We are a consumer electronics brand, and our customers want a camera drone that goes in a jacket pocket or day bag.
We want a foldable camera quadcopter designed for us and built under contract.

1. Volume is 30,000 a year. It sells in the middle of the market, so cost matters, but not above flight time or picture.
2. Folded with its blades on, it fits a case 200 x 115 x 95 mm. Open, it belongs to the 280 mm class, measured diagonally between rotor axes.
3. Ready to fly, it weighs at most 600 g.
4. It hovers for half an hour in still air on one battery, drawing 66 W at 11.4 V, the nominal voltage of the packs our charger takes.
5. Full thrust is at least twice the weight.
6. The camera takes 4K pictures and records on microSD. It is steadied against 30° of bank and 25° of yaw, and looks from straight down to 20° above level.
7. Control and live picture reach 5 km in open country. It holds position by satellite, and near the ground without.
8. It opens and folds by hand, and the arms stay put either way. The owner can change batteries without tools, never the wrong way up, and can replace a blade.
9. It flies in dry weather from 0 to 40 °C, and may stand switched on at 40 °C. It needs 12 mm of clearance under the belly, and survives landings at five times its weight on two feet.
10. The top takes our 25 g obstacle scanner: foot 21.8 x 32.6 mm with 3.2 mm corners, plug opening 9 x 6 mm. Without the scanner, the place is closed.
11. The maker has the usual shop for small electronics: machining, presswork, moulding in plastics, rubber and metal powder, casting, board assembly, painting, and suppliers of motors, cells, cameras and fasteners.

## Design

**What half an hour costs**

Half an hour at 66 W is 33 Wh. Three 3,100 mAh cells in series at 11.4 V hold 35.3 Wh and weigh 3 x 58.5 = 176 g. I budget 210 g for the pack and 537 g for the aircraft.

Each rotor then lifts 0.537 x 9.81 / 4 = 1.32 N. A 155 mm disc has 0.0189 m² of area, so the ideal power is about 7 W a rotor, 28 W in all. With 60 W for the rotors and 6 W for electronics, blades, motors and drivers together must reach 47%. That is reasonable but not generous.

Rotor size is bounded on both sides. With 127 mm rotors the 60 W becomes 73 W, and the pack is empty after 27 minutes. With 178 mm rotors the discs overlap, because in the 280 mm class front and rear axes on one side stand 162 mm apart. At 155 mm, 7 mm stays free between the discs.

**Folding four long arms into 200 mm**

The arms need about 92 mm from hinge to rotor. Folded end to end at one level, two of them take 2 x (7 + 92 + 12) = 222 mm, which is too long. Side by side they add some 23 mm to each flank, which is too wide. So I fold them over each other. The front hinges sit high and fold rearward, and the rear hinges sit low and fold forward. The front bells end at 75.8 mm above ground and the rear ones at 42 mm. The folded rear blades reach about 48 mm, under front shoulders that begin at 52.6 mm.

The price is an order of opening. The long front leg stands in the rear arm's way, so the front arms open first, by 114°, and then the rear ones by 121°.

A rigid propeller parked lengthwise on the front motor would stretch the aircraft to 226 mm. Each rotor therefore has two blades on free pivots, 12.2 mm apart, and the spin throws them open.

**Hinges that stay put**

A friction hinge slackens as it wears, and a latch button adds a piece that the owner must find four times. I use two face cams and a spring inside each arm root. The spring has three active coils of 1 mm wire, a rate of 40 N/mm, and at least 1.2 mm of compression at either stop, so it gives 48 N or more. The ramps work at 2.6 mm radius and about 34°: 48 x 2.6 x tan 34° = 0.08 N·m before friction helps. They pull the arm in over at least the last 17°. Against that stands about 0.03 N·m from 35 g of motor and cup at 1 g sideways. The motor's reaction peaks at 0.038 N·m. If it pushed the arms shut, the two would make 0.07, too close when a folding arm drops the aircraft on someone. So each rotor turns the way that presses its arm open: front port and rear starboard counter-clockwise seen from above, the other two clockwise. Folded, the rear blades then pass the hull with about 1 mm to spare. Braking a motor still pushes its arm shut, so the drivers must be set to brake with 1.5 A at most, or 0.01 N·m; 0.03 + 0.01 = 0.04 is left. A moulded lug in a slot of the upper cheek makes both stops.

The same spring presses the arm against an 11 mm acetal shim. A rear arm, which has the least spring force when open, begins to tip at 48 x 5.5 / 86 = 3.1 N of thrust. Hover has 2.3 times in hand, but at full thrust the arm can tip into its bearing play. A stronger spring would cure that and make folding stiff. This stays open: either the drivers cap thrust at 3.1 N a rotor, still 2.3 times the weight, or the spring must give 56 N.

Landing is harsher. Half of five times the weight, scanner included, is 14 N on a front foot. At 103 mm that is 1.44 N·m, or about 160 N at each end of the 9 mm between the hinge's two bearings. The 3 mm shank sees at most 160 x 13.4 / 4 / 2.65 = 200 MPa, which bolt steel carries. Its thread relief, 1.55 mm across, sees 85 MPa in shear. A lever of about 1 mm adds 160 x 1 / 0.37 = 430 MPa in bending, unless the tightened shoulder takes it. That and the ABS round the insert must be worked out before release; if they fail, thread and insert must grow. The relief is the first place to look in drop tests.

Up to six wires cross each hinge. They don't fit through a 3 mm pin, so they cross beside it as one upright band, fixed in the hull and in the arm. Its slack lies in a bow inside the arm root and winds into a groove of the knuckle as the arm opens.

**Motors and blades**

With a thrust coefficient near 0.1, hover needs about 8,000 rpm and 14 mN·m. An 1805 outrunner at 1,500 rpm/V gives 6.4 mN·m an ampere: 22 mN·m steady and 38 mN·m at 6 A. Thrust follows torque, so the peak is some 2.7 times the weight, still to be measured. Direct drive needs no gears. I buy the wound stators and magnets, and turn the aluminium bells and bases and the steel flux rings. Two 2 x 5 x 2.5 bearings carry the shaft.

At 13,000 rpm a 1.2 g blade pulls about 80 N on its pivot. The blades are therefore PA6-GF30, and so are the arms, for stiffness. Each arm is an open channel, so that it leaves the mould and takes its wires, and a strip welded in from below closes it into a box against twist.

**A camera under the nose**

Yaw, roll and pitch follow each other in that order, each on a direct-drive motor rated at 3 mN·m. The heaviest offset is the 3.7 g pitch motor, 10.6 mm from the roll axis: 0.4 mN·m, and the cheek that holds it adds about as much. The leads run through the 2.4 mm hollow shafts, so turning only twists them. Yoke, yaw arm and base plate are A380 die castings, thin and stiff, with motor seats finished afterwards. Four silicone dampers carry the lot.

**Battery, boards and heat**

The pack slides in from the tail on two rails and latches on both sides. An off-centre keel stops it at the mouth when it is upside down. Four motors at 6 A make 24 A; the plug has three blades each for plus and minus, good for 30 A peak. The plus and minus strips lie face to face, so that their fields cancel at the compass.

The flight board sits above the pack, and the satellite receiver with its compass under the top shell. A bought optical flow and ultrasonic sensor looks down through the belly, to hold position near the ground. The video board lies behind it. Its processor and radio give off 2.5 W, which has nowhere to go when the aircraft stands on the ground. A black finned casting under the belly offers 89 cm²; at 8 W/m²K that is 14 K/W, a rise of 35 K. On a 40 °C day that makes 75 °C, which burns the hand that lifts the aircraft. So the video board must throttle itself while the rotors stand, and hold the plate at 50 °C, by firmware that isn't in the model yet; that leaves 10 / 14 = 0.7 W, which the radio alone uses up, and costs the live picture on hot ground. Fins 2.2 mm apart also give less in still air than their area promises. Whether the control link stays up on it must be checked; if not, the casting needs a larger plate. The antennas stand in the long front legs, away from the boards.

**Making and servicing it**

At 30,000 a year moulds pay for every plastic piece. Hull, top shell and belly are ABS with draft on the upright walls; the pack's case is flame-retardant PC-ABS. The cams are moulded from metal powder, and the hinge pins are cold-headed.

The hull is the base for assembly. Hinge inserts, battery plug and gimbal go in first. Each arm comes complete with motor, leg and hinge cartridge, and rises into its shoulder; the pin then draws the spring tight. Boards and top shell follow. The belly is plugged up on 45 mm of spare lead before it closes. One 1.5 mm key changes a blade. Locking compound holds its screw, so each spare blade comes with a new, coated one.

**Check against the brief**

- Volume: suited to 30,000 a year. Price: not costed.
- Folded size: met, about 180 x 98 x 82 mm with blades, for a case of 200 x 115 x 95. Diagonal: met, 280 mm.
- Mass: met on the budget, 537 g of 600; to be weighed.
- Half an hour at 66 W: to be tested. The pack is empty after 32 minutes, so there is almost no reserve; with the scanner it is about 30. If that falls short, the pack must grow, within the 63 g left.
- Twice the weight in thrust: to be tested, 2.7 estimated, or 2.3 if the drivers cap it to keep the arms from tipping.
- Camera angles: met on each axis, with 35° of roll, 30° of yaw, and pitch from 35° up to 125° down. Full bank and yaw together need 28° of yaw and 14° more pitch, 34° up at most: met too. At 20° up, the nose stays out of a picture that reaches less than about 30° above its axis; those 14° bring it closer, so the lens's field must be chosen to suit. Steadiness: to be tested. 4K and microSD: met by the bought camera and the card slot.
- 5 km link and position holding: to be tested.
- Handling: met without tools for arms and battery, with one key and new screws for blades. The front arms must open first. Whether the open arms stay put in hard flight is to be tested, since 0.08 N·m before friction stands against 0.04.
- Heat at 40 °C: 50 °C at the heat plate on the ground, held by throttling that costs the live picture; to be tested with the control link up, also just after landing. Whether the picture may go is an open question to the buyer. Flight at 0 °C: not shown; the cells' capacity and voltage in the cold must be worked out. The belly has air slots, so it must stay out of rain.
- Ground clearance: met, 13.8 mm under the fins against 12.
- Landing: not shown until the bending is worked out; then to be tested, at the hinge pin's thread relief first.
- Scanner: the well and the plug opening have the sizes asked for, and a snap-in hatch closes the place. How firmly the scanner sits, and its plug, are to be tested, once the buyer has said how its foot is fastened.

design.py (build123d, millimetres) builds the pieces and their assembly, and ends with product, the parts list, where each made piece names the folder of its shop programs. Part 1 of 3:

FILE: design.py
"""Folding camera quadcopter, 280 mm wheelbase, standing folded. The nose points to -Y, port is +X."""

from collections import namedtuple
from functools import cache
from math import atan2, copysign, cos, degrees, hypot, radians, sin, tan

from build123d import *


CUT = Mode.SUBTRACT
WALL = 1.1
DRAFT = 1.0
DEEP_DRAFT = 0.7
SIDES = (1, -1)  # port, starboard

# Thread-forming screws of 1.7 and 1.4, and M1.6 and M2 machine screws
PILOT, CLEAR, HEAD_ROOM, BOSS = 1.35, 2.0, 3.7, 3.8
SMALL_PILOT, SMALL_CLEAR, SMALL_HEAD_ROOM, SMALL_BOSS = 1.1, 1.6, 3.0, 3.0
ALLOY_PILOT, SMALL_ALLOY_PILOT = 1.5, 1.25
M16_CLEAR, M2_CLEAR = 1.8, 2.3
PIN_PLAY = 0.15  # of a steel pin in a moulded hole
KEY_AF, KEY_DEEP, RELIEF_D, RELIEF = 1.5, 1.0, 1.55, 0.4  # shoulder screws

# Fuselage in plan, port half: the nose from its point to the waist, and the flank from there to the tail
NOSE_RIM = [(0, -78), (8.5, -77), (17.3, -74.8), (22.8, -71.5), (26.3, -66.8), (28.4, -62.6), (31, -55.4), (32.7, -45.7), (33, -34), (32.2, -22.8), (30, -11), (27.7, -3.2), (25.8, 3)]
NOSE_KEEL = [(0, -76.4), (8, -75.7), (16.6, -73.8), (20.4, -71.2), (22.6, -67.2), (23.7, -62.6), (24.6, -55.4), (25.3, -45.7), (25.7, -34), (25.8, -22.8), (25.8, -11), (25.8, -3.2), (25.8, 3)]
FLANK = [(25.8, 3), (25.2, 30), (24.6, 50), (23.6, 71), (22, 87), (19.8, 99)]
TAIL_Y = 101
# Top shell: y, height of the crown, half width and height of the crease
CROWN = [(-80, 73.5, 22.6, 72.7), (-68, 76.2, 23.1, 74.8), (-55, 77.9, 23.5, 75.8), (-38, 78.9, 23.8, 76.1), (-20, 79.1, 23.8, 76), (0, 78.6, 23.7, 75.3),
         (20, 77, 23.3, 73.4), (40, 74.8, 22.9, 71), (60, 71.9, 22.2, 68.1), (82, 67.5, 20.6, 64.5), (103, 62.1, 17.6, 60.9)]
SCALLOP_WIDE, SCALLOP_DEEP = 10.5, 2.3
RIM_Z = 72.3
RIM_LINE = [(-8, RIM_Z), (10, 71.6), (30, 69.6), (50, 67.1), (71, 63.9), (87, 61.4), (104, 58.4)]
SHELL_WALL, BELLY_WALL = 1.2, 1.3
HATCH_WIDE, HATCH_LONG, HATCH_Y, HATCH_R, HATCH_GAP = 21.8, 32.6, -17.2, 3.2, 0.25
NAIL_NOTCH = (0.4, 7)
HATCH_RIBS_Y = (-13.3, 6)  # a press behind the rear one tips the hatch out
HATCH_HOOK_X, HATCH_HOOK_LONG, HATCH_BARB = 8.2, 6, 0.4  # hooks under the hatch
HATCH_HOOK_Z, HATCH_CATCH_Z, HATCH_WELL_Z, HATCH_UNDER = 67.6, 69.8, 75.6, 77
SCANNER_PORT = (9, 6, -12)  # width, length and y of the opening for the scanner's plug

# Hull
FLARE_POWER = 5
DECK_Z, DECK_TOP, DECK_END = 60.5, 61.7, 75
SEAM_Z, BELLY_Z = 27.5, 19.2  # belly
SKIRT_INSET = 1.7
CHEEK_TOP_Y, CHEEK_FOOT_Y = -57, -35.5
BAY_Y, BAY_HALF = -29.5, 22.6
SKIRT_END_Y, CATCH_X, CATCH_Y, CATCH_TOP, PACK_STOP_X = 92, 17.6, 90.6, 52, 13  # battery catches and stops
SHELL_SCREWS = [(s * x, y) for x, y in ((12, -69), (20.5, 37), (8, 66)) for s in SIDES]
SHELL_SEAT_Z = DECK_TOP + 1.4
BELLY_SCREWS = [(s * x, y) for x, y in ((21.7, -21), (21.1, 30.5), (20.5, 56.5), (19.8, 72)) for s in SIDES]
BELLY_SEAT_Z = SEAM_Z - 1.5
FRONT_WIRE_HOLE, REAR_WIRE_HOLE, HARNESS_HOLE = (21.7, -11.8), (20.5, 45.5), (21.7, -1)
SKIRT_RIBS_Y, SKIRT_RIB_X = (40.4, 50.4), 18
PACK_RIB_X, PACK_GUIDES_Y = 12.5, (-9, 16)
GIMBAL_HOLE = 16
BELLY_CHAMFER = 4
BELLY_END_Y = 98
RAIL_X, RAIL_TOP = 16.6, SEAM_Z
RAILS = [(1, -18, -5), (-1, -18, -5), (1, 4, BELLY_END_Y), (-1, 26, BELLY_END_Y)]  # side, from and to
INLET_PITCH, INLETS, OUTLET_PITCH, OUTLETS, OUTLET_Y = 5.2, 6, 3.4, 7, 87

# Arms. Each is drawn about its hinge with the motor toward +Y and the hull toward -X.
Arm = namedtuple("Arm", "hinge motor swing turn tip_under tip_top")
FRONT = Arm(hinge=(35, -22, 56.2), motor=(35.8, 70.4, 75.8), swing=114, turn=0, tip_under=53.8, tip_top=59.5)
REAR = Arm(hinge=(33.2, 51, 27.5), motor=(37.5, -40.2, 42), swing=121, turn=180, tip_under=23, tip_top=28.8)
KNUCKLE_R, KNUCKLE_HIGH, ARM_LEAN, ARM_WALL = 6.8, 10, 3, 1.4
ARM_NECK, ARM_FLARE, ARM_LEVEL = 5.1, 27, 15
CUP_TOP_R, CUP_FOOT_R, CUP_BORE, CUP_BLEND = 11, 11.7, 19.8, 1.2
COVER_THICK, COVER_FROM, COVER_LAP = 1.0, 5.2, 0.3
# An arm's wires cross the hinge as one upright band, which is fast in the hull's wall and in the arm
BAND_R, BAND_MIDDLE, BAND_HIGH, BAND_THICK, SLEEVE_WALL, SLEEVE_X = 5.3, 3.9, 5.5, 1.0, 0.25, (-10.2, -7.8)
CHANNEL_FROM, GROOVE_FROM, GROOVE_PAST, GATE_Y, GATE_HIGH, ANCHOR_X, ANCHOR_Y = 2.6, 100, 138, 8, 7, -3.9, (15, 19)
BOW_X, BOW_Y = 4.3, (10.5, 14.5)
LEG_ANGLE, LEG_SCREW_R, LEG_SCREW_ANGLE = 60, 7.7, 120
MOTOR_LEAD_R = 8.8
LEG_PLATE, LEG_SPIGOT, LEG_SEAT, LAMP_Z = 1.6, 0.6, 1.4, 1.4
LEG_BLEND = [(0, 1), (0.5, 0.5), (1.4, 0.15), (2.5, 0)]  # depth under the plate, and spread
FOOT_PEG, FOOT_HIGH = 2.2, 6.5
Leg = namedtuple("Leg", "arm root foot corner faceted")  # root and foot: distance from the motor's axis, depth, width
LONG_LEG = Leg(FRONT, (7.4, 6.8, 9.2), (12.2, 5, 7), 1.2, True)
SHORT_LEG = Leg(REAR, (6.4, 8.6, 10.4), (5.6, 5.2, 6.2), 2.4, False)
LAMP_X, LAMP_D, LENS_FLANGE = -3.2, 3.6, 0.6
LAMP_BOARD = (6, 9.4, 0.8)
ANTENNA = (3.2, 0.5, 30)

# Shoulders and hinge cartridges, about the hinge
SHOULDER_OUT, SHOULDER_FRONT, SHOULDER_SWEEP, SHOULDER_BACK = 6.1, 6.9, 14, 15
CHEEK_Z, BAND_Z, PLATEAU_Z, BEVEL = 10.5, 12.1, 15.1, 3
END_WALL_X, END_WALL_Y = -2, -3.6
CAP_TOP, CAP_BOTTOM, CAP_IN, CAP_OUT, CAP_BACK = -0.2, -3.6, -8.5, 6.9, 13
CAP_SCREW, CAP_SEAT_Z, CAP_SPIGOT_D, CAP_SPIGOT_Z = (-6.2, -6.2), -2.3, 2.8, -1
TONGUE, TONGUE_Y, TONGUE_POST_X = (0.9, 4, 1.6), 10.7, -6.75
STOP_IN, STOP_OUT, STOP_ARC, STOP_OPEN, STOP_PLAY = 3.35, 6, 54, 62, 0.2  # a lug on the knuckle runs in a slot of the upper cheek
STOP_FOOT, STOP_TOP = KNUCKLE_HIGH - 0.7, KNUCKLE_HIGH + 3.2
PIN_D, PIN_HEAD_D, PIN_HEAD_HIGH, PIN_SEAT_Z, PIN_THREAD = 3, 4.8, 1.4, -2.6, 2.7  # cartridge
INSERT_BOSS, CHEEK_RIBS = 6.2, (-65, -25)
SHIM, SHIM_D, SHIM_HUB, HUB_PLAY = 0.8, 11, 5, 0.1
SOCKET_D, SOCKET_BOSS, JOURNAL_PLAY, LEAD_IN = 7.8, 9.6, 0.08, 0.3
CAM_SEAT_Z, CAM_FLOOR_Z, CAM_RIM_Z, CAM_CUP_D, CAM_LUGS = -1.7, -0.7, 1.3, 6.5, (10.4, 2)
CAM_RISE, CAM_CREST, CAM_RAMP, CAM_PHASE, CAM_LOBE_BORE = 1.0, 38, 32, 59, 4.2
CAM_LIFT = CAM_RISE * (CAM_CREST + CAM_RAMP - CAM_PHASE) / CAM_RAMP  # of the sliding cam, with the arm folded
SLIDER_FACE_Z, SLIDER_FOOT, SLIDER_Z, SLIDER_TOP = CAM_FLOOR_Z + CAM_RISE + CAM_LIFT, 1.8, 2.2, 5.6
SPLINE_R, SPLINE_WIDE = 2.95, 2.4
SPRING_D, SPRING_WIRE, SPRING_COILS, SPRING_FREE = 5.4, 1.0, 3, 8  # wire EN 10270-1 DH, ends closed and ground, preset
SPRING_FITTED = KNUCKLE_HIGH - WALL - SLIDER_Z

# Rotor motors, measured down from the top of the bell
BELL_D, BELL_CHAMFER, BELL_WEB, BELL_RIM, BELL_SPIGOT = 22, 1.6, 2.4, 2, 3.8
RING_BORE, RING_FOOT = 20, 9
WINDOW_R, WINDOW_WIDE, WINDOW_ARC = 6.1, 3.8, 76
HUB_D, HUB_STEP, NOSE_D, HUB_FOOT, RECESS_D, EDGE = 4.4, 3.2, 2.8, 3.8, 18.4, 0.2  # inside of the motor
SHAFT_D, SHAFT_HEAD_D, SHAFT_LONG, BELL_SINK = 2, 2.8, 14.6, 3.2
SHAFT_SEAT_D, SPIGOT_D = SHAFT_D + 0.02, RING_BORE + 0.02  # press fits
BEARING_D, BEARING_WIDE, BEARING_GAP = 5, 2.5, 4.2  # MR52ZZ
SEAT_D, LEDGE_D, COLLAR_D = BEARING_D - 0.01, 4.2, 8.2
LOWER_BEARING_Z = HUB_FOOT + 2 * BEARING_WIDE + BEARING_GAP
THRUST_D, THRUST_THICK = 2.9, 0.3  # washer between the clip and the bearing's inner ring
CLIP_GROOVE, CLIP_THICK, CLIP_WIDE = 1.5, 0.4, 0.5
CLIP_Z = LOWER_BEARING_Z + THRUST_THICK  # the groove's spare width is the rotor's end play
STATOR_D, STATOR_BORE, STATOR_TOP, STATOR_FOOT, SLOTS = 18, 7, 3.8, 8.8, 12
TOOTH_WIDE, COIL_WIDE = 1.4, 2.4
MAGNET_BORE, MAGNET_FOOT, POLES = 18.4, 8.9, 14
BASE_D, BASE_TOP, BASE_FOOT, BASE_SCREW_R = 15.6, 10.2, 13, 6
CUP_TOP = RING_FOOT + 0.3
CUP_FLOOR = 1.4

# Blades, 155 mm across a pair: distance from the pivot, reach and height of the leading edge, the same of the trailing edge, thickness
PIVOT_R, ROOT_D, ROOT_HIGH = 6.1, 6, 4.6
BLADE = [(1.9, 1.7, 3.3, 1.9, 1.3, 1.7), (7, 3, 3.8, 2.9, 1, 1.7), (13, 4.5, 4.3, 3.9, 0.7, 1.6), (22, 6.1, 4.9, 5.5, 0.4, 1.5), (32, 7, 5.4, 6.6, 0.6, 1.3),
         (42, 6.9, 5.7, 6.7, 1.5, 1.15), (52, 5.8, 5.9, 5.6, 2.9, 1.05), (62, 4.1, 5.9, 4, 4.2, 0.95), (71.5, 2, 5.7, 2.5, 5, 0.9)]
BLADE_EDGE, BLADE_WALL, BLADE_NOSE, BLADE_TAPER = 0.3, 0.85, 0.7, 0.8  # the foil keeps the least wall that fills, and runs out only close to its edges
BLADE_SCREW_HEAD_D, BLADE_SCREW_HEAD, BLADE_SCREW_D = 3.9, 1.3, 2.6
ROTOR_PARKED = -15.5
BLADES_PARKED = {(FRONT, 1): (0.5, 0), (FRONT, -1): (-3, -1), (REAR, 1): (-2.2, 2.5), (REAR, -1): (-2.2, 2.5)}  # outer and inner blade, degrees outward

# Gimbal. Yoke and camera are drawn about the point where the roll and pitch axes cross.
CAMERA_Y, CAMERA_Z, YAW_Y = -56, 40.4, -47
DRUM_R, DRUM_HALF = 8, 11.9
BEZEL_D, BEZEL_HIGH, BEZEL_FRONT, BEZEL_BLEND = 15.4, 11.8, 8.9, 0.7
HOOD_D, LENS_D, LENS_FRONT, HOOD_STEPS = 10, 5, 5.8, 5
CAMERA_SCREWS, CAMERA_SEAT_Y = [(s * 6, s * 4.3) for s in SIDES], 4.6  # clear of the pitch axis
SENSOR_SIZE, SENSOR_BACK, BARREL_D, BARREL_FRONT = 8.5, 2.3, 6.5, 5.2
YOKE_IN, YOKE_RIM, YOKE_OUT, BAR_FRONT, BAR_BACK = 12.2, 16.4, 17.3, 11, 15
IDLER_D, IDLER_BORE, IDLER_WIDE, IDLER_X = 6, 3, 2.5, -11.2
BAR_HALF, BAR_SCREW_Y, BAR_SCREWS_Z, BAR_SCREW_DEEP = 6.9, 13, (2, -2), 4.2
DOWELS_Z, DOWEL_D, DOWEL_LONG = (5.1, -5.1), 1.5, 2
GM_D, GM_ROTOR, GM_FLANGE, GM_LONG, GM_BORE, GM_SCREW_R, GM_FLAT, GM_WEB = 12, 4, 1.6, 5.8, 2.4, 4, 5.6, 1.4  # gimbal motors
GM_PILOT, GM_LEAD_R, GM_LEAD_D = 3.5, 4.2, 2.2
PITCH_SEAT_X, GM_WAY, YOKE_WAY_Y = 13.5, 2.9, 9.4
PITCH_LUG, PITCH_LUG_R, PITCH_STOP_D, PITCH_STOP_R, PITCH_STOPS = 1.6, 5.4, 2.2, 5.9, (21, 229)  # just past each end of the range
YAW_ARM_WIDE, YAW_ARM_TOP = 14.6, 58.9
PLATE_Z = YAW_ARM_TOP + GM_LONG
DAMPERS = [(s * 16.5, YAW_Y + t * 11) for s in SIDES for t in SIDES]
DAMPER_NECK, DAMPER_HEAD, DAMPER_FLANGE, DAMPER_WAIST = 3, 4.2, 4.6, 2.2
PLATE_WIDE, PLATE_LONG = 40, 29

# Boards: width, length, thickness, y of the middle, height of the underside
Board = namedtuple("Board", "wide long thick y z holes")
FLIGHT_BOARD = Board(40, 58, 1.6, 4, 63.8, [(s * 16.5, t * 25.5) for s in SIDES for t in SIDES])
VIDEO_BOARD = Board(31, 54, 1.0, 30, 23.4, [(s * 12.5, t * 24) for s in SIDES for t in SIDES])
GIMBAL_BOARD = Board(40, 29, 1.0, YAW_Y, 69.6, [(12, 11.5), (12, -11.5), (-12, -11.5)])
LEAD_HOLE = 5
GPS_BOARD = Board(30, 20, 1.0, 51, 64.1, [(s * 12.3, 0) for s in SIDES])
SENSOR_BOARD = Board(30, 16, 1.0, -15, 24.4, [(s * 12.5, 0) for s in SIDES])
SONAR_X, SONAR_D, FLOW_X, FLOW_D = -4.5, 10, 5.5, 6
CARD_TAB, CARD_Y, CARD_WIDE, CARD_NOTCH = 22.6, 13, 16, 10.6  # microSD, 15 x 11 x 1
CARD_SLOT, CARD_SILL = (-24, VIDEO_BOARD.y - CARD_Y), VIDEO_BOARD.z + 0.5
SOC_Y, SOC_SIZE, SOC_HIGH, PAD_THICK = 0, 12, 0.9, 0.6
SINK_WIDE, SINK_LONG, SINK_Y, SINK_PLATE = 34.6, 86, 37, 1.4
SINK_FINS, SINK_PITCH, FIN_ROOT, FIN_HIGH = 10, 3.5, 1.3, 4
SINK_SCREWS = [(s * 3.5 * SINK_PITCH, SINK_Y + t * (SINK_LONG / 2 - 3.5)) for s in SIDES for t in SIDES]

# Battery, 3 cells in series, 11.4 V 3100 mAh
PACK_HALF, PACK_FRONT, PACK_NECK, PACK_END, PACK_TAIL_HALF = 17.3, -18, 80, 101, 14.4
PACK_NOSE_R, PACK_RAMP = 3, (3.5, 2)  # lead-in
KEEL_X, KEEL_Y, KEEL_WIDE, KEEL_HIGH = 15.2, (-6, 76), 1.0, 1.8
PACK_FLOOR, PACK_SEAM, PACK_TOP, PACK_WALL = RAIL_TOP, 50, 58.3, 1.1
CELL, CELL_Y = (30.8, 88, 8.5), 34.2
CELLS_TOP = PACK_FLOOR + PACK_WALL + 3 * CELL[2]
LATCH_Z, BARB_Y, BARB, LATCH_PAD_Y = (38, 49.5), CATCH_Y - 0.3, 0.75, 93
LATCH_PAD_X, LATCH_RIDGE, LATCH_ROOT, LATCH_THICK, LATCH_TURN = 21.3, 1, 1.7, 1.3, 7
PACK_BOARD, PACK_BOARD_Y, BUTTON_D = (26, 28.4, 1.6), 94.4, 3.5
CHARGE_LAMPS_X = (-9, -6, 6, 9)
TAB_X, TAB_WIDE, STRIP_X, STRIP_WIDE, SLOT_WIDE = 4.5, 6, 7.4, 8, 0.8
PACK_BOARD_Z = PACK_FLOOR + PACK_WALL + PACK_BOARD[1] / 2
PLUG_WIDE, PLUG_DEEP, PLUG_HIGH, PLUG_SCREW_X, PLUG_Z = 22, 6, 8, 8.5, PACK_SEAM - 4
PLUG_Y = PACK_FRONT - 0.3 - PLUG_DEEP / 2
BLADES, BLADE_PITCH, SOCKET_WIDE = 9, 2, 18  # three blades each for plus and minus, two cell taps, and data


def slope(angle):
    return tan(radians(angle))


def polar(r, angle):
    return r * cos(radians(angle)), r * sin(radians(angle))


def oblong(wide, long, r, z=0, x=0, y=0):
    """A rectangle with round corners, lying at height z."""
    frame = Wire.make_rect(wide, long)
    return (frame.fillet_2d(r, frame.vertices()) if r > 0 else frame).moved(Location((x, y, z)))


def faceted(wide, long, facet, z=0, x=0):
    """A rectangle with bevelled corners, lying at height z."""
    quarter = [(wide / 2, long / 2 - facet), (wide / 2 - facet, long / 2)]
    half = quarter + [(-u, v) for u, v in quarter[::-1]]
    return Wire.make_polygon([(x + s * u, s * v, z) for s in SIDES for u, v in half])


def post(d, z0, z1, draft=DRAFT, mode=Mode.ADD):
    """A round boss or cored hole at each active location: d across at z0, narrowing toward z1."""
    high, base = abs(z1 - z0), Plane((0, 0, z0), z_dir=(0, 0, z1 - z0))
    add(Solid.make_cone(d / 2, d / 2 - high * slope(draft), high, base) if draft else Solid.make_cylinder(d / 2, high, base), mode=mode)


def pad(wide, long, z0, z1, r=0.0, draft=DRAFT, mode=Mode.ADD):
    """A rib, pad or pocket at each active location: wide by long at z0, narrowing toward z1."""
    less = abs(z1 - z0) * slope(draft)
    add(Solid.make_loft([oblong(wide, long, r, z0), oblong(wide - 2 * less, long - 2 * less, r and r - less, z1)], ruled=True), mode=mode)


def sector(r0, r1, a0, a1, z0, z1, draft=0.5):
    """The part of a ring between two angles, narrowing from z0 toward z1."""
    def outline(z, less):
        arc = lambda r: [(*polar(r, a), z) for a in (a0 + degrees(less / r), (a0 + a1) / 2, a1 - degrees(less / r))]
        outer, inner = arc(r1 - less), arc(r0 + less)[::-1]
        return Wire([Edge.make_three_point_arc(*outer), Edge.make_line(outer[2], inner[0]), Edge.make_three_point_arc(*inner), Edge.make_line(inner[2], outer[0])])

    return Solid.make_loft([outline(z0, 0), outline(z1, abs(z1 - z0) * slope(draft))], ruled=True)


def turned(profile):
    """Revolves a list of (radius, z) about Z."""
    with BuildSketch(Plane.XZ) as section:
        with BuildLine():
            Polyline(*profile, close=True)
        make_face()
    revolve(section.sketch, Axis.Z)


def side_view(points, half=60):
    """The prism across X of a list of (y, z)."""
    return Solid.extrude(Face(Wire.make_polygon([(-half, y, z) for y, z in points])), (2 * half, 0, 0))


def other_hand(part):
    with BuildPart() as mirrored:
        add(part)
        mirror(about=Plane.YZ, mode=Mode.REPLACE)
    return mirrored.part


def reach(arm):
    return hypot(arm.motor[0] - arm.hinge[0], arm.motor[1] - arm.hinge[1])


def splay(arm):
    """The angle by which a folded arm stands away from the hull."""
    return degrees(atan2(arm.motor[0] - arm.hinge[0], abs(arm.motor[1] - arm.hinge[1])))


def hand(arm, side):
    """1 where the arm is as drawn, -1 where it is the mirror image."""
    return side if arm is FRONT else -side


def at_hinge(arm, side):
    return Location((side * arm.hinge[0], *arm.hinge[1:]), (0, 0, arm.turn))


def at_arm(arm, side):
    return at_hinge(arm, side) * Rot(0, 0, -hand(arm, side) * splay(arm))


def at_motor(arm, side):
    """The top of the bell, with X toward the leg."""
    return at_arm(arm, side) * Location((0, reach(arm), arm.motor[2] - arm.hinge[2]), (0, 0, 90 - hand(arm, side) * (90 - LEG_ANGLE)))


def at_leg(arm, side):
    return at_motor(arm, side) * Pos(0, 0, arm.tip_under - arm.motor[2])


def at_rotor(arm, side):
    return Location((side * arm.motor[0], *arm.motor[1:]), (0, 0, -hand(arm, side) * ROTOR_PARKED))


def at_blade(arm, side, outer):
    """A blade trails back along its arm; its own +Y runs from the pivot to the tip."""
    pivot = (at_rotor(arm, side) * Pos(side * PIVOT_R * (1 if outer else -1), 0, 0)).position
    return Location(pivot, (0, 0, arm.turn + 180 + hand(arm, side) * BLADES_PARKED[arm, side][not outer]))


CORNERS = [(arm, side) for arm in (FRONT, REAR) for side in SIDES]
BASE_SCREWS = [polar(BASE_SCREW_R, 60 + 120 * k) for k in range(3)]
LEG_SCREWS = [polar(LEG_SCREW_R, s * LEG_SCREW_ANGLE) for s in SIDES]
GM_SCREWS = [(s * GM_SCREW_R, 0) for s in SIDES]


def board_holes(board):
    return [(x, board.y + y) for x, y in board.holes]


# Fuselage


def moved_in(points, insets):
    """The points of a port outline, each moved inward by its inset."""
    moved = []
    for k, ((x, y), inset) in enumerate(zip(points, insets)):
        (x0, y0), (x1, y1) = points[max(k - 1, 0)], points[min(k + 1, len(points) - 1)]
        run = hypot(x1 - x0, y1 - y0)
        moved.append((x - inset * (y1 - y0) / run if x else 0, y + inset * (x1 - x0) / run))
    return moved


def plan(z, flare=1.0, inset=0.0, wall=0.0, rate=0.0, tail=0.0):
    """The fuselage's outline at z. flare runs from 0 (keel) to 1 (rim), at rate for each mm of height; tail draws the end out."""
    nose = [(x + (u - x) * flare, y + (v - y) * flare) for (x, y), (u, v) in zip(NOSE_KEEL, NOSE_RIM)]
    nose = moved_in(nose, [inset + wall * hypot(1, rate * hypot(u - x, v - y)) for (x, y), (u, v) in zip(NOSE_KEEL, NOSE_RIM)])
    flank = [(x - inset - wall, y) for x, y in FLANK]
    flank[-1] = (flank[-1][0], flank[-1][1] + tail - inset - wall)
    nose[-1] = flank[0]
    curve = lambda points, side: Edge.make_spline([(side * x, y, z) for x, y in points])
    x, y = flank[-1]
    end = Edge.make_three_point_arc((x, y, z), (0, y + TAIL_Y - FLANK[-1][1], z), (-x, y, z))
    return Wire([curve(nose, 1), curve(flank, 1), end, curve(flank[::-1], -1), curve(nose[::-1], -1)])


@cache
def crown(drop=0.0):
    """All that lies under the top shell's surface, lowered by drop: an arch between two creases, and a hollow scallop outside each."""
    sections = []
    for y, top, x, z in CROWN:
        at = lambda u, w: (u, y, w - drop)
        scallop = lambda s: [at(s * (x + SCALLOP_WIDE * t), z - SCALLOP_DEEP * t * (2 - t)) for t in (0, 0.5, 1)]
        skirt = [scallop(1)[-1], (x + SCALLOP_WIDE, y, 50 - drop), (-x - SCALLOP_WIDE, y, 50 - drop), scallop(-1)[-1]]
        sections.append(Wire([Edge.make_three_point_arc(at(-x, z), at(0, top), at(x, z)), Edge.make_three_point_arc(*scallop(1)),
                              *(Edge.make_line(a, b) for a, b in zip(skirt, skirt[1:])), Edge.make_three_point_arc(*scallop(-1)[::-1])]))
    return Solid.make_loft(sections)


@cache
def over_rim(lift=0.0):
    """All that lies above the seam between hull and top shell."""
    line = [(-90, y, z + lift) for y, z in RIM_LINE]
    frame = [line[-1], (-90, 150, line[-1][2]), (-90, 150, 140), (-90, -130, 140), (-90, -130, RIM_Z + lift), line[0]]
    edges = [Edge.make_spline(line, [(0, 1, 0), (0, 1, -0.19)]), *(Edge.make_line(a, b) for a, b in zip(frame, frame[1:]))]
    return Solid.extrude(Face(Wire(edges)), (180, 0, 0))


def plan_prism(inset, z0, z1, draft, flare=1.0, tail=0.0):
    """The outline drawn up from z0 to z1, narrowing on the way."""
    return Solid.make_loft([plan(z0, flare, inset, tail=tail), plan(z1, flare, inset + abs(z1 - z0) * slope(draft), tail=tail)], ruled=True)


@cache
def shell_room(drop=SHELL_WALL):
    """The hollow of the top shell, round the well under the hatch."""
    with BuildPart() as room:
        add(crown(drop))
        add(plan_prism(1.1 * drop, 55, 82, DRAFT), mode=Mode.INTERSECT)
        with Locations((0, HATCH_Y)):
            pad(HATCH_WIDE + 2 * drop + 0.6, HATCH_LONG + 2 * drop + 0.6, 81, HATCH_WELL_Z - drop, HATCH_R + drop, DRAFT, CUT)
    return room.part


@cache
def make_top_shell():
    with BuildPart() as shell:
        add(crown())
        add(plan_prism(-0.25, 55, 82, DRAFT), mode=Mode.INTERSECT)
        add(over_rim(), mode=Mode.INTERSECT)
        add(shell_room(), mode=CUT)
        with Locations((0, HATCH_Y)):
            pad(HATCH_WIDE + 2 * HATCH_GAP + 0.1, HATCH_LONG + 2 * HATCH_GAP + 0.1, 81, HATCH_WELL_Z, HATCH_R + HATCH_GAP, DRAFT, CUT)
        # A slot and a hanging catch for each of the hatch's hooks
        with Locations(*[(s * (HATCH_HOOK_X + 0.6 + WALL / 2), HATCH_Y) for s in SIDES]):
            pad(WALL, HATCH_HOOK_LONG + 3.4, HATCH_WELL_Z - SHELL_WALL, HATCH_CATCH_Z, draft=0.5)
        with Locations(*[(s * (HATCH_HOOK_X - 0.6), HATCH_Y) for s in SIDES]):
            pad(2.4, HATCH_HOOK_LONG + 2, 72, 77, 0.3, 0, CUT)
        with Locations((0, SCANNER_PORT[2])):
            pad(*SCANNER_PORT[:2], 72, 77, 1, 0, CUT)
        with BuildPart():
            with Locations(*SHELL_SCREWS):
                post(BOSS, SHELL_SEAT_Z + 1.2, 80, -DRAFT)
            add(crown(SHELL_WALL / 2), mode=Mode.INTERSECT)
        with Locations(*SHELL_SCREWS):
            post(PILOT, SHELL_SEAT_Z + 1.2, SHELL_SEAT_Z + 5.6, 0.5, CUT)
    return shell.part


@cache
def make_hatch():
    """Covers the scanner's socket. It stands on two ribs in its well. Its two long hooks have a ramp each way, so that it can be prised off."""
    with BuildPart() as hatch:
        with Locations((0, HATCH_Y)):
            pad(HATCH_WIDE, HATCH_LONG, HATCH_UNDER, 81, HATCH_R)
        with Locations((HATCH_WIDE / 2, HATCH_Y)):
            pad(2 * NAIL_NOTCH[0], NAIL_NOTCH[1], HATCH_UNDER, 81, draft=-DRAFT, mode=CUT)
        add(crown(), mode=Mode.INTERSECT)
        with Locations((0, HATCH_Y)):
            with Locations(*[(0, y) for y in HATCH_RIBS_Y]):
                pad(HATCH_WIDE - 5, 1.2, HATCH_UNDER, HATCH_WELL_Z)
            with GridLocations(2 * HATCH_HOOK_X, 1, 2, 1):
                pad(SHELL_WALL, HATCH_HOOK_LONG, HATCH_UNDER, HATCH_HOOK_Z, draft=0.5)
        with BuildSketch(Plane.XZ.offset(-HATCH_Y)):
            with BuildLine():
                catch, face = HATCH_CATCH_Z, HATCH_HOOK_X + 0.6
                Polyline((face - 0.3, catch + 0.3), (face + HATCH_BARB, catch - HATCH_BARB), (face + HATCH_BARB, catch - HATCH_BARB - 0.2), (face - 0.3, HATCH_HOOK_Z + 0.3), close=True)
            make_face()
            mirror(about=Plane.YZ)
        extrude(amount=HATCH_HOOK_LONG / 2 - 0.3, both=True)
    return hatch.part


@cache
def hull_skin(wall=0.0):
    """The hull's outer body, or the room inside a wall: upright below, flaring out to the rim round the nose."""
    high, levels = RIM_Z - SEAM_Z, []
    for k in range(10):
        z = SEAM_Z - 1 + k * (high + 1.5) / 9
        up = max(z - SEAM_Z, 0) / high
        levels.append(plan(z, up**FLARE_POWER, 0.1 + (RIM_Z - z) * slope(DEEP_DRAFT), wall, FLARE_POWER * up ** (FLARE_POWER - 1) / high))
    return Solid.make_loft(levels)


def shoulder_outline(z, inset=0.0, out=SHOULDER_OUT, back=SHOULDER_BACK, inner=-10.5):
    """A shoulder in plan: a swept front, a round corner about the hinge, a flat side and a small corner behind."""
    front = lambda x: (x * sin(radians(SHOULDER_SWEEP)) - SHOULDER_FRONT + inset) / cos(radians(SHOULDER_SWEEP))
    x, y = out - inset, back - inset
    outline = Wire.make_polygon([(inner, front(inner), z), (x, front(x), z), (x, y, z), (inner, y, z)])
    for radius, pick in ((6.2, min), (3.6, max)):
        outline = outline.fillet_2d(max(radius - 0.6 * inset, 1), [pick((v for v in outline.vertices() if abs(v.X - x) < 1e-6), key=lambda v: v.Y)])
    return outline


def at_shoulders(shape_of):
    """A shape that is drawn about the hinge, at all four shoulders."""
    return [at_hinge(arm, side) * (shape_of(arm) if hand(arm, side) > 0 else shape_of(arm).mirror(Plane.YZ)) for arm, side in CORNERS]


@cache
def shoulder_hollow(wall=WALL):
    """The hollow of the upper cheek, which leaves out the end wall."""
    knee = BAND_Z - 0.4 * wall
    with BuildPart() as hollow:
        add(Solid.make_loft([shoulder_outline(CHEEK_Z - 1, wall - 0.1, inner=-4.9), shoulder_outline(knee, wall, inner=-4.8),
                             shoulder_outline(PLATEAU_Z - wall, BEVEL + 0.4 * wall, inner=-3)], ruled=True))
        with Locations((END_WALL_X - 5, END_WALL_Y - 5)):
            pad(10 + wall - 0.4, 10 + wall - 0.4, CHEEK_Z - 2, PLATEAU_Z, draft=-DRAFT, mode=CUT)
    return hollow.part


@cache
def shoulder(arm):
    """The bevelled upper cheek with its end wall. A spigot and a post locate the lower cheek."""
    with BuildPart() as block:
        add(Solid.make_loft([shoulder_outline(CAP_TOP, 0.15), shoulder_outline(BAND_Z), shoulder_outline(PLATEAU_Z, BEVEL)], ruled=True))
        with BuildSketch(Plane.XY.offset(CHEEK_Z)):
            with BuildLine():
                Polyline((END_WALL_X, -12), (12, -12), (12, 20), (-12, 20), (-12, END_WALL_Y), (END_WALL_X, END_WALL_Y), close=True)
            make_face()
        extrude(amount=-12, taper=-DEEP_DRAFT, mode=CUT)
        with Locations((TONGUE_POST_X - 1.8, TONGUE_Y)):
            pad(3.6, TONGUE[1] + 1.8, CAP_TOP, CHEEK_Z + 0.1, draft=-0.5)
        with Locations(CAP_SCREW):
            post(CAP_SPIGOT_D, CAP_TOP, CAP_SPIGOT_Z, 2)
        if arm is REAR:
            with Locations((CAP_IN - 2.1, 0)):
                pad(4, 40, 0, -2, draft=0, mode=CUT)  # clear of the belly
    return block.part


def stop_slot(arm, more=0.0):
    """The way of an arm's stop lug; its two ends are the stops."""
    return sector(STOP_IN - STOP_PLAY - more, STOP_OUT + STOP_PLAY + more, STOP_OPEN - 10 * more, STOP_OPEN + arm.swing + STOP_ARC + 10 * more, STOP_FOOT, STOP_TOP + STOP_PLAY + more)


@cache
def shoulder_cuts(arm):
    """What is taken from a shoulder: the hollow round its boss and stop blocks, the lug's slot, the knuckle's room, and the screw holes.."""
    with BuildPart() as cuts:
        add(shoulder_hollow())
        post(INSERT_BOSS, CHEEK_Z, PLATEAU_Z, -DRAFT, CUT)
        with Locations(*[Rot(0, 0, angle) * Pos(5, 0) for angle in CHEEK_RIBS]):
            pad(5, 0.9, CHEEK_Z, PLATEAU_Z, draft=-DRAFT, mode=CUT)
        add(sector(2, STOP_OUT + STOP_PLAY + WALL, STOP_OPEN - 35, STOP_OPEN + arm.swing + STOP_ARC + 35, PLATEAU_Z, CHEEK_Z - 2), mode=CUT)
        add(stop_slot(arm))
        post(2 * KNUCKLE_R + 0.5, CAP_TOP - 0.1, CHEEK_Z, 2)
        with Locations(Rot(0, 0, -arm.swing - splay(arm)) * Pos(0, 6)):
            pad(2 * KNUCKLE_R + 0.3, 12, -1, CHEEK_Z, draft=2)
        post(SHIM_D + 0.3, KNUCKLE_HIGH, KNUCKLE_HIGH + SHIM, 0)
        post(3, KNUCKLE_HIGH, KNUCKLE_HIGH + SHIM + 3.3, 0)  # heat-set insert M2
        with Locations(CAP_SCREW):
            post(SMALL_PILOT, CAP_SPIGOT_Z - 0.1, 4.6, 0.5)
        with Locations((CAP_IN + TONGUE[0] / 2, TONGUE_Y)):
            pad(TONGUE[0] + 0.1, TONGUE[1] + 0.2, CAP_TOP - 0.1, CAP_TOP + TONGUE[2] + 0.3, draft=0.5)
    return cuts.part


def shoulder_column(arm, inset=0.0):
    """The space straight above a shoulder's bevel."""
    return Solid.extrude(Face(shoulder_outline(BAND_Z - inset, inset)), (0, 0, 70))


@cache
def skirt_room(top):
    """The battery bay, open below and at the tail."""
    with BuildPart() as room:
        add(plan_prism(SKIRT_INSET, SEAM_Z - 2, top, DEEP_DRAFT, flare=0, tail=6))
        add(side_view([(-90, 0), (BAY_Y + WALL - 0.3, 0), (BAY_Y + WALL + 0.6, 72), (-90, 72)]), mode=CUT)
    return room.part


@cache
def deck_room(wall=WALL, floor=DECK_TOP):
    """The room over the deck, for boards and gimbal."""
    with BuildPart() as room:
        add(hull_skin(wall))
        add(side_view([(-90, floor), (DECK_END + 0.5, floor), (DECK_END + 0.7, 90), (-90, 90)]), mode=Mode.INTERSECT)
        with Locations(*[at_hinge(FRONT, s) for s in SIDES]):
            post(2 * (STOP_OUT + STOP_PLAY + wall), STOP_TOP + STOP_PLAY + wall, 0, -DRAFT, CUT)  # the wall round a stop lug's slot
    return room.part


def wire_window(side, long=7):
    """The opening through which a front arm's wires enter the hull."""
    middle = (side * (FRONT_WIRE_HOLE[0] + 0.5), FRONT.hinge[1] + BAND_R, FRONT.hinge[2] + BAND_MIDDLE)
    outline = oblong(BAND_HIGH + 2 * SLEEVE_WALL, BAND_THICK + 2 * SLEEVE_WALL, 0.45).moved(Location(middle, (0, 90, 0)))
    return Solid.extrude(Face(outline), (side * long, 0, 0))


def cheek_chamfer(side):
    """The bevel along a cheek's slanted edge; it widens toward the belly."""
    corner = lambda y, z, x, deep, long: Wire.make_polygon([(side * (x - deep * 1.5), y - long / 2, z), (side * (x + deep), y + 2 * long, z), (side * (x + deep), y - long / 2, z)])
    return Solid.make_loft([corner(CHEEK_TOP_Y + 0.7, DECK_Z - 1, 25.6, 0.5, 0.7), corner(CHEEK_FOOT_Y + 0.7, SEAM_Z - 1, 25.1, 1.2, 3.6)], ruled=True)


@cache
def make_hull():
    with BuildPart() as hull:
        add(hull_skin())
        # The nose overhangs the camera; a slanted cheek stands on each side of the gimbal's bay
        add(side_view([(-90, DECK_Z), (CHEEK_TOP_Y, DECK_Z), (CHEEK_FOOT_Y, SEAM_Z), (SKIRT_END_Y - 0.3, SEAM_Z), (SKIRT_END_Y, CATCH_TOP),
                       (TAIL_Y + 2, CATCH_TOP + 8), (TAIL_Y + 2, 0), (-90, 0)]), mode=CUT)
        with BuildPart(mode=CUT):
            with Locations((0, BAY_Y - 25)):
                pad(2 * BAY_HALF + 0.8, 50, SEAM_Z - 1, DECK_Z, 2, DEEP_DRAFT)
            add([cheek_chamfer(side) for side in SIDES])
        with BuildPart():
            add(at_shoulders(shoulder_column))  # the wall stands upright over a shoulder
            add(plan_prism(-0.55, SEAM_Z, RIM_Z + 1, DEEP_DRAFT), mode=Mode.INTERSECT)
            add(at_shoulders(shoulder))
        add(deck_room(), mode=CUT)
        with BuildPart(mode=CUT):
            add(skirt_room(70))
            add(side_view([(-90, DECK_Z), (DECK_END, DECK_Z), (DECK_END + 0.2, 80), (-90, 80)]), mode=CUT)

        with BuildPart():
            # Under the deck: posts for the belly's screws, guides, stops and catches for the battery
            with Locations(*BELLY_SCREWS):
                post(BOSS + 0.5, SEAM_Z, DECK_Z + 0.1, -0.5)
            with Locations(*[(x + copysign(1.4, x), y) for x, y in BELLY_SCREWS]):
                pad(2.8, BOSS + 0.2, SEAM_Z, DECK_Z + 0.1, draft=-0.5)
            # Ribs carry each rear hinge between deck and belly, and keep the battery off its wires
            with Locations(*[(s * (SKIRT_RIB_X + 2.7), y) for s in SIDES for y in SKIRT_RIBS_Y]):
                pad(5.4, WALL, SEAM_Z, DECK_Z + 0.1, draft=-0.5)
            with Locations(*[(s * (PACK_HALF + 0.8), y) for s in SIDES for y in PACK_GUIDES_Y]):
                pad(1.1, 10, DECK_Z + 0.1, PACK_TOP - 3)
            with Locations(*[(s * PACK_RIB_X, 28) for s in SIDES]):
                pad(1.0, 88, DECK_Z + 0.1, PACK_TOP + 0.3)
            with Locations(*[(s * PACK_STOP_X, (BAY_Y + 0.5 + PACK_FRONT) / 2) for s in SIDES]):
                pad(1.2, PACK_FRONT - BAY_Y - 0.5, DECK_Z + 0.1, PLUG_Z - PLUG_HIGH / 2, draft=0.5)
            with Locations(*[(s * (CATCH_X + 1.2), CATCH_Y + 0.65) for s in SIDES]):
                pad(2.6, 1.3, DECK_TOP, LATCH_Z[0], draft=0.5)
            # On the deck: seats for the shell's bosses, and bosses for the boards
            with Locations(*SHELL_SCREWS):
                post(BOSS + 2.4, DECK_TOP - 0.1, SHELL_SEAT_Z + 2)
            for board in (FLIGHT_BOARD, GPS_BOARD):
                with Locations(*board_holes(board)):
                    post(BOSS, DECK_TOP - 0.1, board.z)
        add(over_rim(), mode=CUT)

        with BuildPart(mode=CUT):
            add(at_shoulders(shoulder_cuts))
            with Locations(*BELLY_SCREWS):
                post(PILOT, SEAM_Z, SEAM_Z + 5, 0.5)
                post(2.8, DECK_TOP + 0.1, SEAM_Z + 6.5, 0.5)
            with Locations(*SHELL_SCREWS):
                post(BOSS + 0.4, SHELL_SEAT_Z + 2, SHELL_SEAT_Z + 1.2, 8)
                post(HEAD_ROOM, DECK_Z - 0.1, SHELL_SEAT_Z)
                post(CLEAR, DECK_Z, SHELL_SEAT_Z + 2, 0)
            with Locations(*board_holes(FLIGHT_BOARD), *board_holes(GPS_BOARD)):
                post(PILOT, GPS_BOARD.z, DECK_Z - 0.05, 0)
            # Openings for the gimbal, its dampers, the battery plug and the wires
            for d, places in ((GIMBAL_HOLE, [(0, YAW_Y)]), (DAMPER_NECK, DAMPERS), (CLEAR, [(s * PLUG_SCREW_X, PLUG_Y) for s in SIDES])):
                with Locations(*places):
                    post(d, DECK_Z - 0.5, DECK_TOP + 0.5, 0)
            for (x, y), wide, long in ((FRONT_WIRE_HOLE, 3.4, 11.6), (REAR_WIRE_HOLE, 3.4, 7), (HARNESS_HOLE, 3, 7), ((0, PLUG_Y), 11, 3.4)):
                with Locations(*{(s * x, y) for s in SIDES}):
                    pad(wide, long, DECK_Z - 0.5, DECK_TOP + 0.5, 0.6, 0)
            add([wire_window(side) for side in SIDES])
            with Locations(*[(s * 23.5, REAR.hinge[1] - BAND_R) for s in SIDES]):
                pad(4, BAND_THICK + 2 * SLEEVE_WALL, REAR.hinge[2] + BAND_MIDDLE + BAND_HIGH / 2 + SLEEVE_WALL, SEAM_Z - 1, draft=-0.5)
    return hull.part


@cache
def belly_body(wall=0.0):
    """The belly pan, or the room inside a wall: it tucks in toward its floor."""
    inset = 0.1 + (RIM_Z - SEAM_Z) * slope(DEEP_DRAFT) + 1.1 * wall
    with BuildPart() as pan:
        add(Solid.make_loft([plan(BELLY_Z + wall, 0, inset + BELLY_CHAMFER - 0.7 * wall, tail=8), plan(BELLY_Z + 4 + 0.3 * wall, 0, inset + 0.2, tail=8),
                             plan(SEAM_Z + wall, 0, inset, tail=8)], ruled=True))
        add(side_view([(BAY_Y + 4.5 + 1.2 * wall, BELLY_Z - 1), (BELLY_END_Y - 4 - wall, BELLY_Z - 1), (BELLY_END_Y - wall, SEAM_Z + 2), (BAY_Y + wall, SEAM_Z + 2), (BAY_Y + 0.1 + wall, SEAM_Z - 1.5)]), mode=Mode.INTERSECT)
    return pan.part


@cache
def make_belly():
    """Closes the hull, carries the battery on two rails that run out level with its sill, and holds the heat sink and the downward sensors.."""
    floor = BELLY_Z + BELLY_WALL
    with BuildPart() as belly:
        add(belly_body())
        add(belly_body(BELLY_WALL), mode=CUT)
        with BuildPart():
            for side, y0, y1 in RAILS:
                with Locations((side * RAIL_X, (y0 + y1) / 2)):
                    pad(1.1, y1 - y0, floor - 0.1, RAIL_TOP, draft=0.5)
            with Locations(*BELLY_SCREWS):
                post(HEAD_ROOM + 2, BELLY_Z, SEAM_Z)
            add(belly_body(BELLY_WALL / 2), mode=Mode.INTERSECT)
        with Locations(*BELLY_SCREWS):
            post(HEAD_ROOM + 0.1, BELLY_Z - 1, BELLY_SEAT_Z, DRAFT, CUT)
            post(CLEAR, BELLY_Z, SEAM_Z + 1, 0, CUT)
        for places, top in ((board_holes(SENSOR_BOARD), SENSOR_BOARD.z), (SINK_SCREWS, BELLY_Z + 3.6)):
            with Locations(*places):
                post(BOSS, floor - 0.1, top)
                post(PILOT, top, top - 4, 0.5, CUT)
        with Locations(*board_holes(VIDEO_BOARD)):
            post(BOSS + 0.6, BELLY_Z - 1, floor + 1, 0, CUT)
        with Locations((0, VIDEO_BOARD.y + SOC_Y)):
            pad(SOC_SIZE + 1.6, SOC_SIZE + 1.6, BELLY_Z - 1, floor + 1, 1, 0, CUT)
        with Locations((KEEL_X - 0.5, BELLY_END_Y - 2)):
            pad(2.6, 8, SEAM_Z + 1, PACK_FLOOR - KEEL_HIGH - 1.2, mode=CUT)  # the gate for the battery's keel
        for x, d in ((SONAR_X, SONAR_D), (FLOW_X, FLOW_D)):
            with Locations((x, SENSOR_BOARD.y)):
                post(d + 0.4, BELLY_Z - 1, floor + 1, 0, CUT)
        with Locations((0, OUTLET_Y)):
            with GridLocations(OUTLET_PITCH, 1, OUTLETS, 1):
                pad(1.5, 11, BELLY_Z - 1, floor + 1, 0.6, 0, CUT)  # air outlets
        with Locations((0, BAY_Y + 0.6)):
            with GridLocations(INLET_PITCH, 1, INLETS, 1):
                pad(3, 5, SEAM_Z + 1, floor + 2, mode=CUT)  # air inlets behind the camera
        with Locations(CARD_SLOT):
            pad(5, CARD_WIDE - 3, SEAM_Z + 1, CARD_SILL, mode=CUT)
    return belly.part


@cache
def make_shoulder_cap():
    """The lower cheek of a shoulder: it keys the fixed cam and carries the head of the hinge pin. The spigot at its screw and a tongue at its far end hold it against the hinge's side load."""
    outline = lambda z, inset: shoulder_outline(z, inset, CAP_OUT, CAP_BACK, CAP_IN + inset)
    with BuildPart() as cap:
        add(Solid.make_loft([outline(CAP_BOTTOM, 0.12), outline(CAP_TOP, 0)], ruled=True))
        chamfer(cap.faces().sort_by(Axis.Z)[0].edges(), 0.4)
        with Locations((-0.6, 8.5)):
            pad(12, 6.4, CAP_TOP, CAP_BOTTOM + WALL, 2, mode=CUT)
        with Locations((CAP_IN + TONGUE[0] / 2, TONGUE_Y)):
            pad(*TONGUE[:2], CAP_TOP, CAP_TOP + TONGUE[2], draft=2)
        post(SOCKET_D - JOURNAL_PLAY / 2, CAP_TOP, CAM_SEAT_Z, 0, CUT)
        pad(CAM_LUGS[0] + 0.3, CAM_LUGS[1] + 0.04, CAP_TOP, CAM_SEAT_Z, draft=0, mode=CUT)
        post(PIN_HEAD_D + 0.4, CAP_BOTTOM, PIN_SEAT_Z, DRAFT, CUT)
        post(PIN_D + PIN_PLAY, CAP_BOTTOM, 0, 0, CUT)
        with Locations(CAP_SCREW):
            post(SMALL_HEAD_ROOM, CAP_BOTTOM, CAP_SEAT_Z, DRAFT, CUT)
            post(CAP_SPIGOT_D + 0.06, CAP_TOP, CAP_SPIGOT_Z - 0.1, 2, CUT)
            post(SMALL_CLEAR, CAP_BOTTOM, 0, 0, CUT)
    return cap.part


def make_shoulder_cap_mirrored():
    return other_hand(make_shoulder_cap())


# Arms, legs and hinges


def arm_under(arm, y):
    """Height of an arm's lower edge, y from the hinge."""
    run = (y - ARM_LEVEL) / (reach(arm) - CUP_FOOT_R - 2 - ARM_LEVEL)
    return (arm.tip_under - arm.hinge[2]) * min(max(run, 0), 1)


def under_line(arm, lift=0.0, past=40):
    return [(y, arm_under(arm, y) + lift) for y in (-past, ARM_LEVEL, reach(arm) - CUP_FOOT_R - 2, reach(arm) + past)]


def arm_outline(arm, z, inset):
    """An arm in plan: round about the hinge, tapering, then flaring into the cup."""
    less, end = inset + z * slope(ARM_LEAN), reach(arm)
    r, neck = KNUCKLE_R - less, ARM_NECK - less
    side = lambda s: [(s * r, 0, z), (s * neck, end - ARM_FLARE, z), (s * (neck + 1.05), end - 15.5, z), (s * (neck + 4.3), end - 5.2, z)]
    a, b = side(1), side(-1)
    return Wire([Edge.make_three_point_arc(b[0], (0, -r, z), a[0]), Edge.make_line(*a[:2]), Edge.make_three_point_arc(*a[1:]),
                 Edge.make_line(a[3], b[3]), Edge.make_three_point_arc(*b[:0:-1]), Edge.make_line(b[1], b[0])])


@cache
def arm_beam(arm, wall=0.0):
    """The beam of an arm, or its channel inside a wall; it runs on below the lower edge."""
    tip, roof = arm.tip_top - arm.hinge[2], min(wall, WALL)
    with BuildPart() as beam:
        add(Solid.make_loft([arm_outline(arm, -7, wall), arm_outline(arm, KNUCKLE_HIGH + 1, wall)], ruled=True))
        add(side_view([(-20, KNUCKLE_HIGH - roof), (SHOULDER_BACK, KNUCKLE_HIGH - roof), (reach(arm) - 10, tip - roof), (reach(arm), tip - roof), (reach(arm), 30), (-20, 30)]), mode=CUT)
        if not wall:
            fillet([e for e in beam.edges() if min(v.Z for v in e.vertices()) > tip - 0.01 and (abs(e.center().X) > 2 or e.center().Y < 0)], 0.6)
    return beam.part

def cup_levels(arm):
    """Heights of the cup's lower edge, floor and upper edge."""
    bell = arm.motor[2] - arm.hinge[2]
    return arm.tip_under - arm.hinge[2], bell - BASE_FOOT, bell - CUP_TOP


def at_cup(arm):
    return Location((0, reach(arm), 0), (0, 0, LEG_ANGLE))


def cup_blend(arm):
    """The cove in which an arm's top runs up into its cup."""
    low, _, top = cup_levels(arm)
    tip = arm.tip_top - arm.hinge[2]
    r = CUP_FOOT_R + (CUP_TOP_R - CUP_FOOT_R) * (tip - low) / (top - low)
    with BuildPart() as blend:
        with BuildSketch(Plane.XZ.offset(-reach(arm))):
            with BuildLine():
                foot, head = (r + 2 * CUP_BLEND, tip), (r - 0.2, tip + 1.3 * CUP_BLEND)
                Polyline(head, (r - 0.5, head[1]), (r - 0.5, tip - 0.5), (foot[0], tip - 0.5), foot)
                RadiusArc(foot, head, 3 * CUP_BLEND)
            make_face()
        revolve(axis=Axis((0, reach(arm), 0), (0, 0, 1)))
        add(Solid.make_loft([arm_outline(arm, -7, 0.7), arm_outline(arm, KNUCKLE_HIGH + 1, 0.7)], ruled=True), mode=Mode.INTERSECT)
    return blend.part


def lug_angle(arm):
    """Where the stop lug begins on the knuckle."""
    return STOP_OPEN + arm.swing + splay(arm)


def groove_end(arm):
    """Where the wires' groove ends on the knuckle; with the arm open, this end is still clear of them."""
    return GROOVE_PAST + arm.swing + splay(arm)


@cache
def arm_piece(arm):
    low, floor, top = cup_levels(arm)
    roof = KNUCKLE_HIGH - WALL
    with BuildPart() as piece:
        add(arm_beam(arm))
        with Locations(at_cup(arm)):
            add(Solid.make_cone(CUP_FOOT_R, CUP_TOP_R, top - low, Plane((0, 0, low))))
        add(cup_blend(arm))
        add(side_view([*under_line(arm), (reach(arm) + 40, -20), (-40, -20)]), mode=CUT)
        with BuildPart(mode=CUT):
            add(arm_beam(arm, ARM_WALL))
            with Locations((0, CHANNEL_FROM - 10)):
                pad(20, 20, 0, KNUCKLE_HIGH, draft=-0.5, mode=CUT)
            post(SOCKET_BOSS, -1, KNUCKLE_HIGH, -0.5, CUT)
            with Locations(at_cup(arm)):
                post(CUP_BORE + 1, floor - CUP_FLOOR, top, -DRAFT, CUT)
        add(cover_room(arm, -1), mode=CUT)

        # The cup: a seat for the motor, and a room below for its screws and the lamp
        with Locations(at_cup(arm)):
            post(CUP_BORE, top, floor, DRAFT, CUT)
            post(CUP_BORE + 1, low, floor - CUP_FLOOR, 3, CUT)
            post(BEARING_D + 0.6, low, top, 0, CUT)
            with Locations(*BASE_SCREWS):
                post(M2_CLEAR, low, top, 0, CUT)
            with Locations(*LEG_SCREWS):
                post(SMALL_BOSS + 0.2, low + LEG_SEAT, floor - CUP_FLOOR + 0.1, -DRAFT)
            with PolarLocations(LEG_SCREW_R + 1.7, 2, LEG_SCREW_ANGLE, 2 * (360 - 2 * LEG_SCREW_ANGLE)):
                pad(2.6, 1.8, floor - CUP_FLOOR + 0.1, low + LEG_SEAT)
            with Locations(*LEG_SCREWS):
                post(SMALL_PILOT, low + LEG_SEAT, low + LEG_SEAT + 3.8, 0.5, CUT)
        with Locations((0, reach(arm) - MOTOR_LEAD_R)):
            pad(3.8, 2.0, floor - CUP_FLOOR - 1, floor + 1, 0.6, 0, CUT)

        # The knuckle: a bore that runs on the fixed cam, two splines for the sliding cam, a hub that runs on the pin and centres the shim, and a stop lug
        post(SOCKET_D, 0, roof, 0.5, CUT)
        post(SOCKET_D + LEAD_IN, 0, LEAD_IN, 30, CUT)
        with Locations(Rot(0, 0, CAM_PHASE + splay(arm))):
            with PolarLocations(SPLINE_R + 0.6, 2, 90):
                pad(1.2, SPLINE_WIDE, roof + 0.1, SLIDER_FOOT, draft=0.5)
        post(SHIM_HUB, KNUCKLE_HIGH, KNUCKLE_HIGH + SHIM - 0.2)
        post(PIN_D + HUB_PLAY, 0, KNUCKLE_HIGH + SHIM, 0, CUT)
        add(sector(STOP_IN, STOP_OUT, lug_angle(arm), lug_angle(arm) + STOP_ARC, STOP_FOOT, STOP_TOP))

        # The groove in which the wires wind round the knuckle, their gate, and the rib behind which they are glued
        add(sector(SOCKET_BOSS / 2, KNUCKLE_R + 3, GROOVE_FROM, groove_end(arm), -1, GATE_HIGH), mode=CUT)
        with Locations((-KNUCKLE_R, (CHANNEL_FROM + GATE_Y) / 2)):
            pad(4, GATE_Y - CHANNEL_FROM, -1, GATE_HIGH, mode=CUT)
        with BuildPart():
            with Locations((ANCHOR_X + (BAND_THICK + WALL) / 2 + 0.1, sum(ANCHOR_Y) / 2)):
                pad(WALL, ANCHOR_Y[1] - ANCHOR_Y[0], COVER_THICK + 0.3, KNUCKLE_HIGH, draft=-0.5)
            add(arm_beam(arm, WALL / 2), mode=Mode.INTERSECT)
    return piece.part


def make_front_arm():
    return arm_piece(FRONT)


def make_front_arm_mirrored():
    return other_hand(arm_piece(FRONT))


def make_rear_arm():
    return arm_piece(REAR)


def make_rear_arm_mirrored():
    return other_hand(arm_piece(REAR))


def cover_room(arm, lift):
    """The rebate in an arm's lower edges, from lift above them."""
    with BuildPart() as room:
        add(arm_beam(arm, ARM_WALL - COVER_LAP))
        add(side_view([*under_line(arm, lift), *under_line(arm, COVER_THICK)[::-1]]), mode=Mode.INTERSECT)
        with Locations((0, COVER_FROM - 20)):
            Box(30, 40, 30, mode=CUT)
        with Locations((0, reach(arm))):
            post(2 * CUP_FOOT_R + 0.3, -10, 10, 0, CUT)
    return room.part


@cache
def cover_piece(arm):
    """The strip that is welded ultrasonically into the rebate, and so makes the arm a closed box.."""
    return cover_room(arm, 0)


def make_front_cover():
    return cover_piece(FRONT)


def make_rear_cover():
    return cover_piece(REAR)


def leg_section(leg, z, inset=0.0):
    """A leg's section, at height z from the cup's lower edge, negative below it."""
    t = (-z - LEG_PLATE) / (leg.arm.tip_under - LEG_PLATE)
    x, deep, wide = (a + (b - a) * t for a, b in zip(leg.root, leg.foot))
    if leg.faceted:
        return faceted(deep - 2 * inset, wide - 2 * inset, leg.corner - 0.6 * inset, z, x)
    return oblong(deep - 2 * inset, wide - 2 * inset, max(leg.corner - inset, 0.4), z, x)


def leg_end(leg):
    return FOOT_HIGH - leg.arm.tip_under


def foot_x(leg):
    return leg_section(leg, leg_end(leg)).bounding_box().center().X


def leg_hollow(leg, wall=1.0):
    return Solid.make_loft([leg_section(leg, 1, wall), leg_section(leg, leg_end(leg) + 2 * wall, wall)], ruled=True)


@cache
def leg_piece(leg):
    """A hollow leg on the plate that closes the cup; a spigot centres it in the cup's bore."""
    spigot = (CUP_BORE + 1 - 2 * PIN_PLAY) / 2
    with BuildPart() as piece:
        turned([(0, LEG_SPIGOT), (spigot - 0.1, LEG_SPIGOT), (spigot, 0), (CUP_FOOT_R, 0), (CUP_FOOT_R, -0.6), (CUP_FOOT_R - 0.25, -LEG_PLATE), (0, -LEG_PLATE)])
        with Locations((spigot, 0)):
            pad(6, 2 * spigot, LEG_SPIGOT, 0, draft=8, mode=CUT)
        blend = [leg_section(leg, -LEG_PLATE - z, -spread).moved(Pos(-spread, 0, 0)) for z, spread in LEG_BLEND]
        add(Solid.make_loft([*blend, leg_section(leg, leg_end(leg))], ruled=True))
        add(leg_hollow(leg), mode=CUT)
        with Locations((foot_x(leg), 0)):
            post(FOOT_PEG, leg_end(leg) - 1, leg_end(leg) + 3, 0, CUT)
        # Screw seats, the lamp's window and the ledges for its board
        with Locations(*LEG_SCREWS):
            post(SMALL_BOSS + 2, 0, LEG_SEAT, 6)
        with Locations((LAMP_X, 0)):
            post(LAMP_D, -LEG_PLATE, 0, 0, CUT)
            post(LAMP_D + 2 * LENS_FLANGE + 0.4, LEG_SPIGOT, 0, 6, CUT)
            with GridLocations(1, LAMP_BOARD[1] - 0.6, 1, 2):
                pad(LAMP_BOARD[0] - 2, 2, 0, LAMP_Z, draft=6)
        with Locations(*LEG_SCREWS):
            post(SMALL_HEAD_ROOM + 0.2, -LEG_PLATE, LEG_SEAT - 1.8, 6, CUT)
            post(SMALL_CLEAR + 0.1, -LEG_PLATE, LEG_SEAT, 0, CUT)
    return piece.part


def make_long_leg():
    return leg_piece(LONG_LEG)


def make_short_leg():
    return leg_piece(SHORT_LEG)


@cache
def foot_piece(leg):
    with BuildPart() as foot:
        add(Solid.make_loft([leg_section(leg, leg_end(leg)), leg_section(leg, -leg.arm.tip_under)], ruled=True))
        fillet(foot.faces().sort_by(Axis.Z)[0].edges(), 0.6)
        with Locations((foot_x(leg), 0)):
            post(FOOT_PEG - 0.05, leg_end(leg), leg_end(leg) + 1.8, 0)
    return foot.part


def make_long_foot():
    return foot_piece(LONG_LEG)


def make_short_foot():
    return foot_piece(SHORT_LEG)


def make_lamp_lens():
    with BuildPart() as lens:
        turned([(0, -LEG_PLATE), (LAMP_D / 2 - 0.1, -LEG_PLATE), (LAMP_D / 2 - 0.05, 0), (LAMP_D / 2 + LENS_FLANGE, 0), (LAMP_D / 2 + LENS_FLANGE - 0.05, 0.6), (0, 0.6)])
    return lens.part
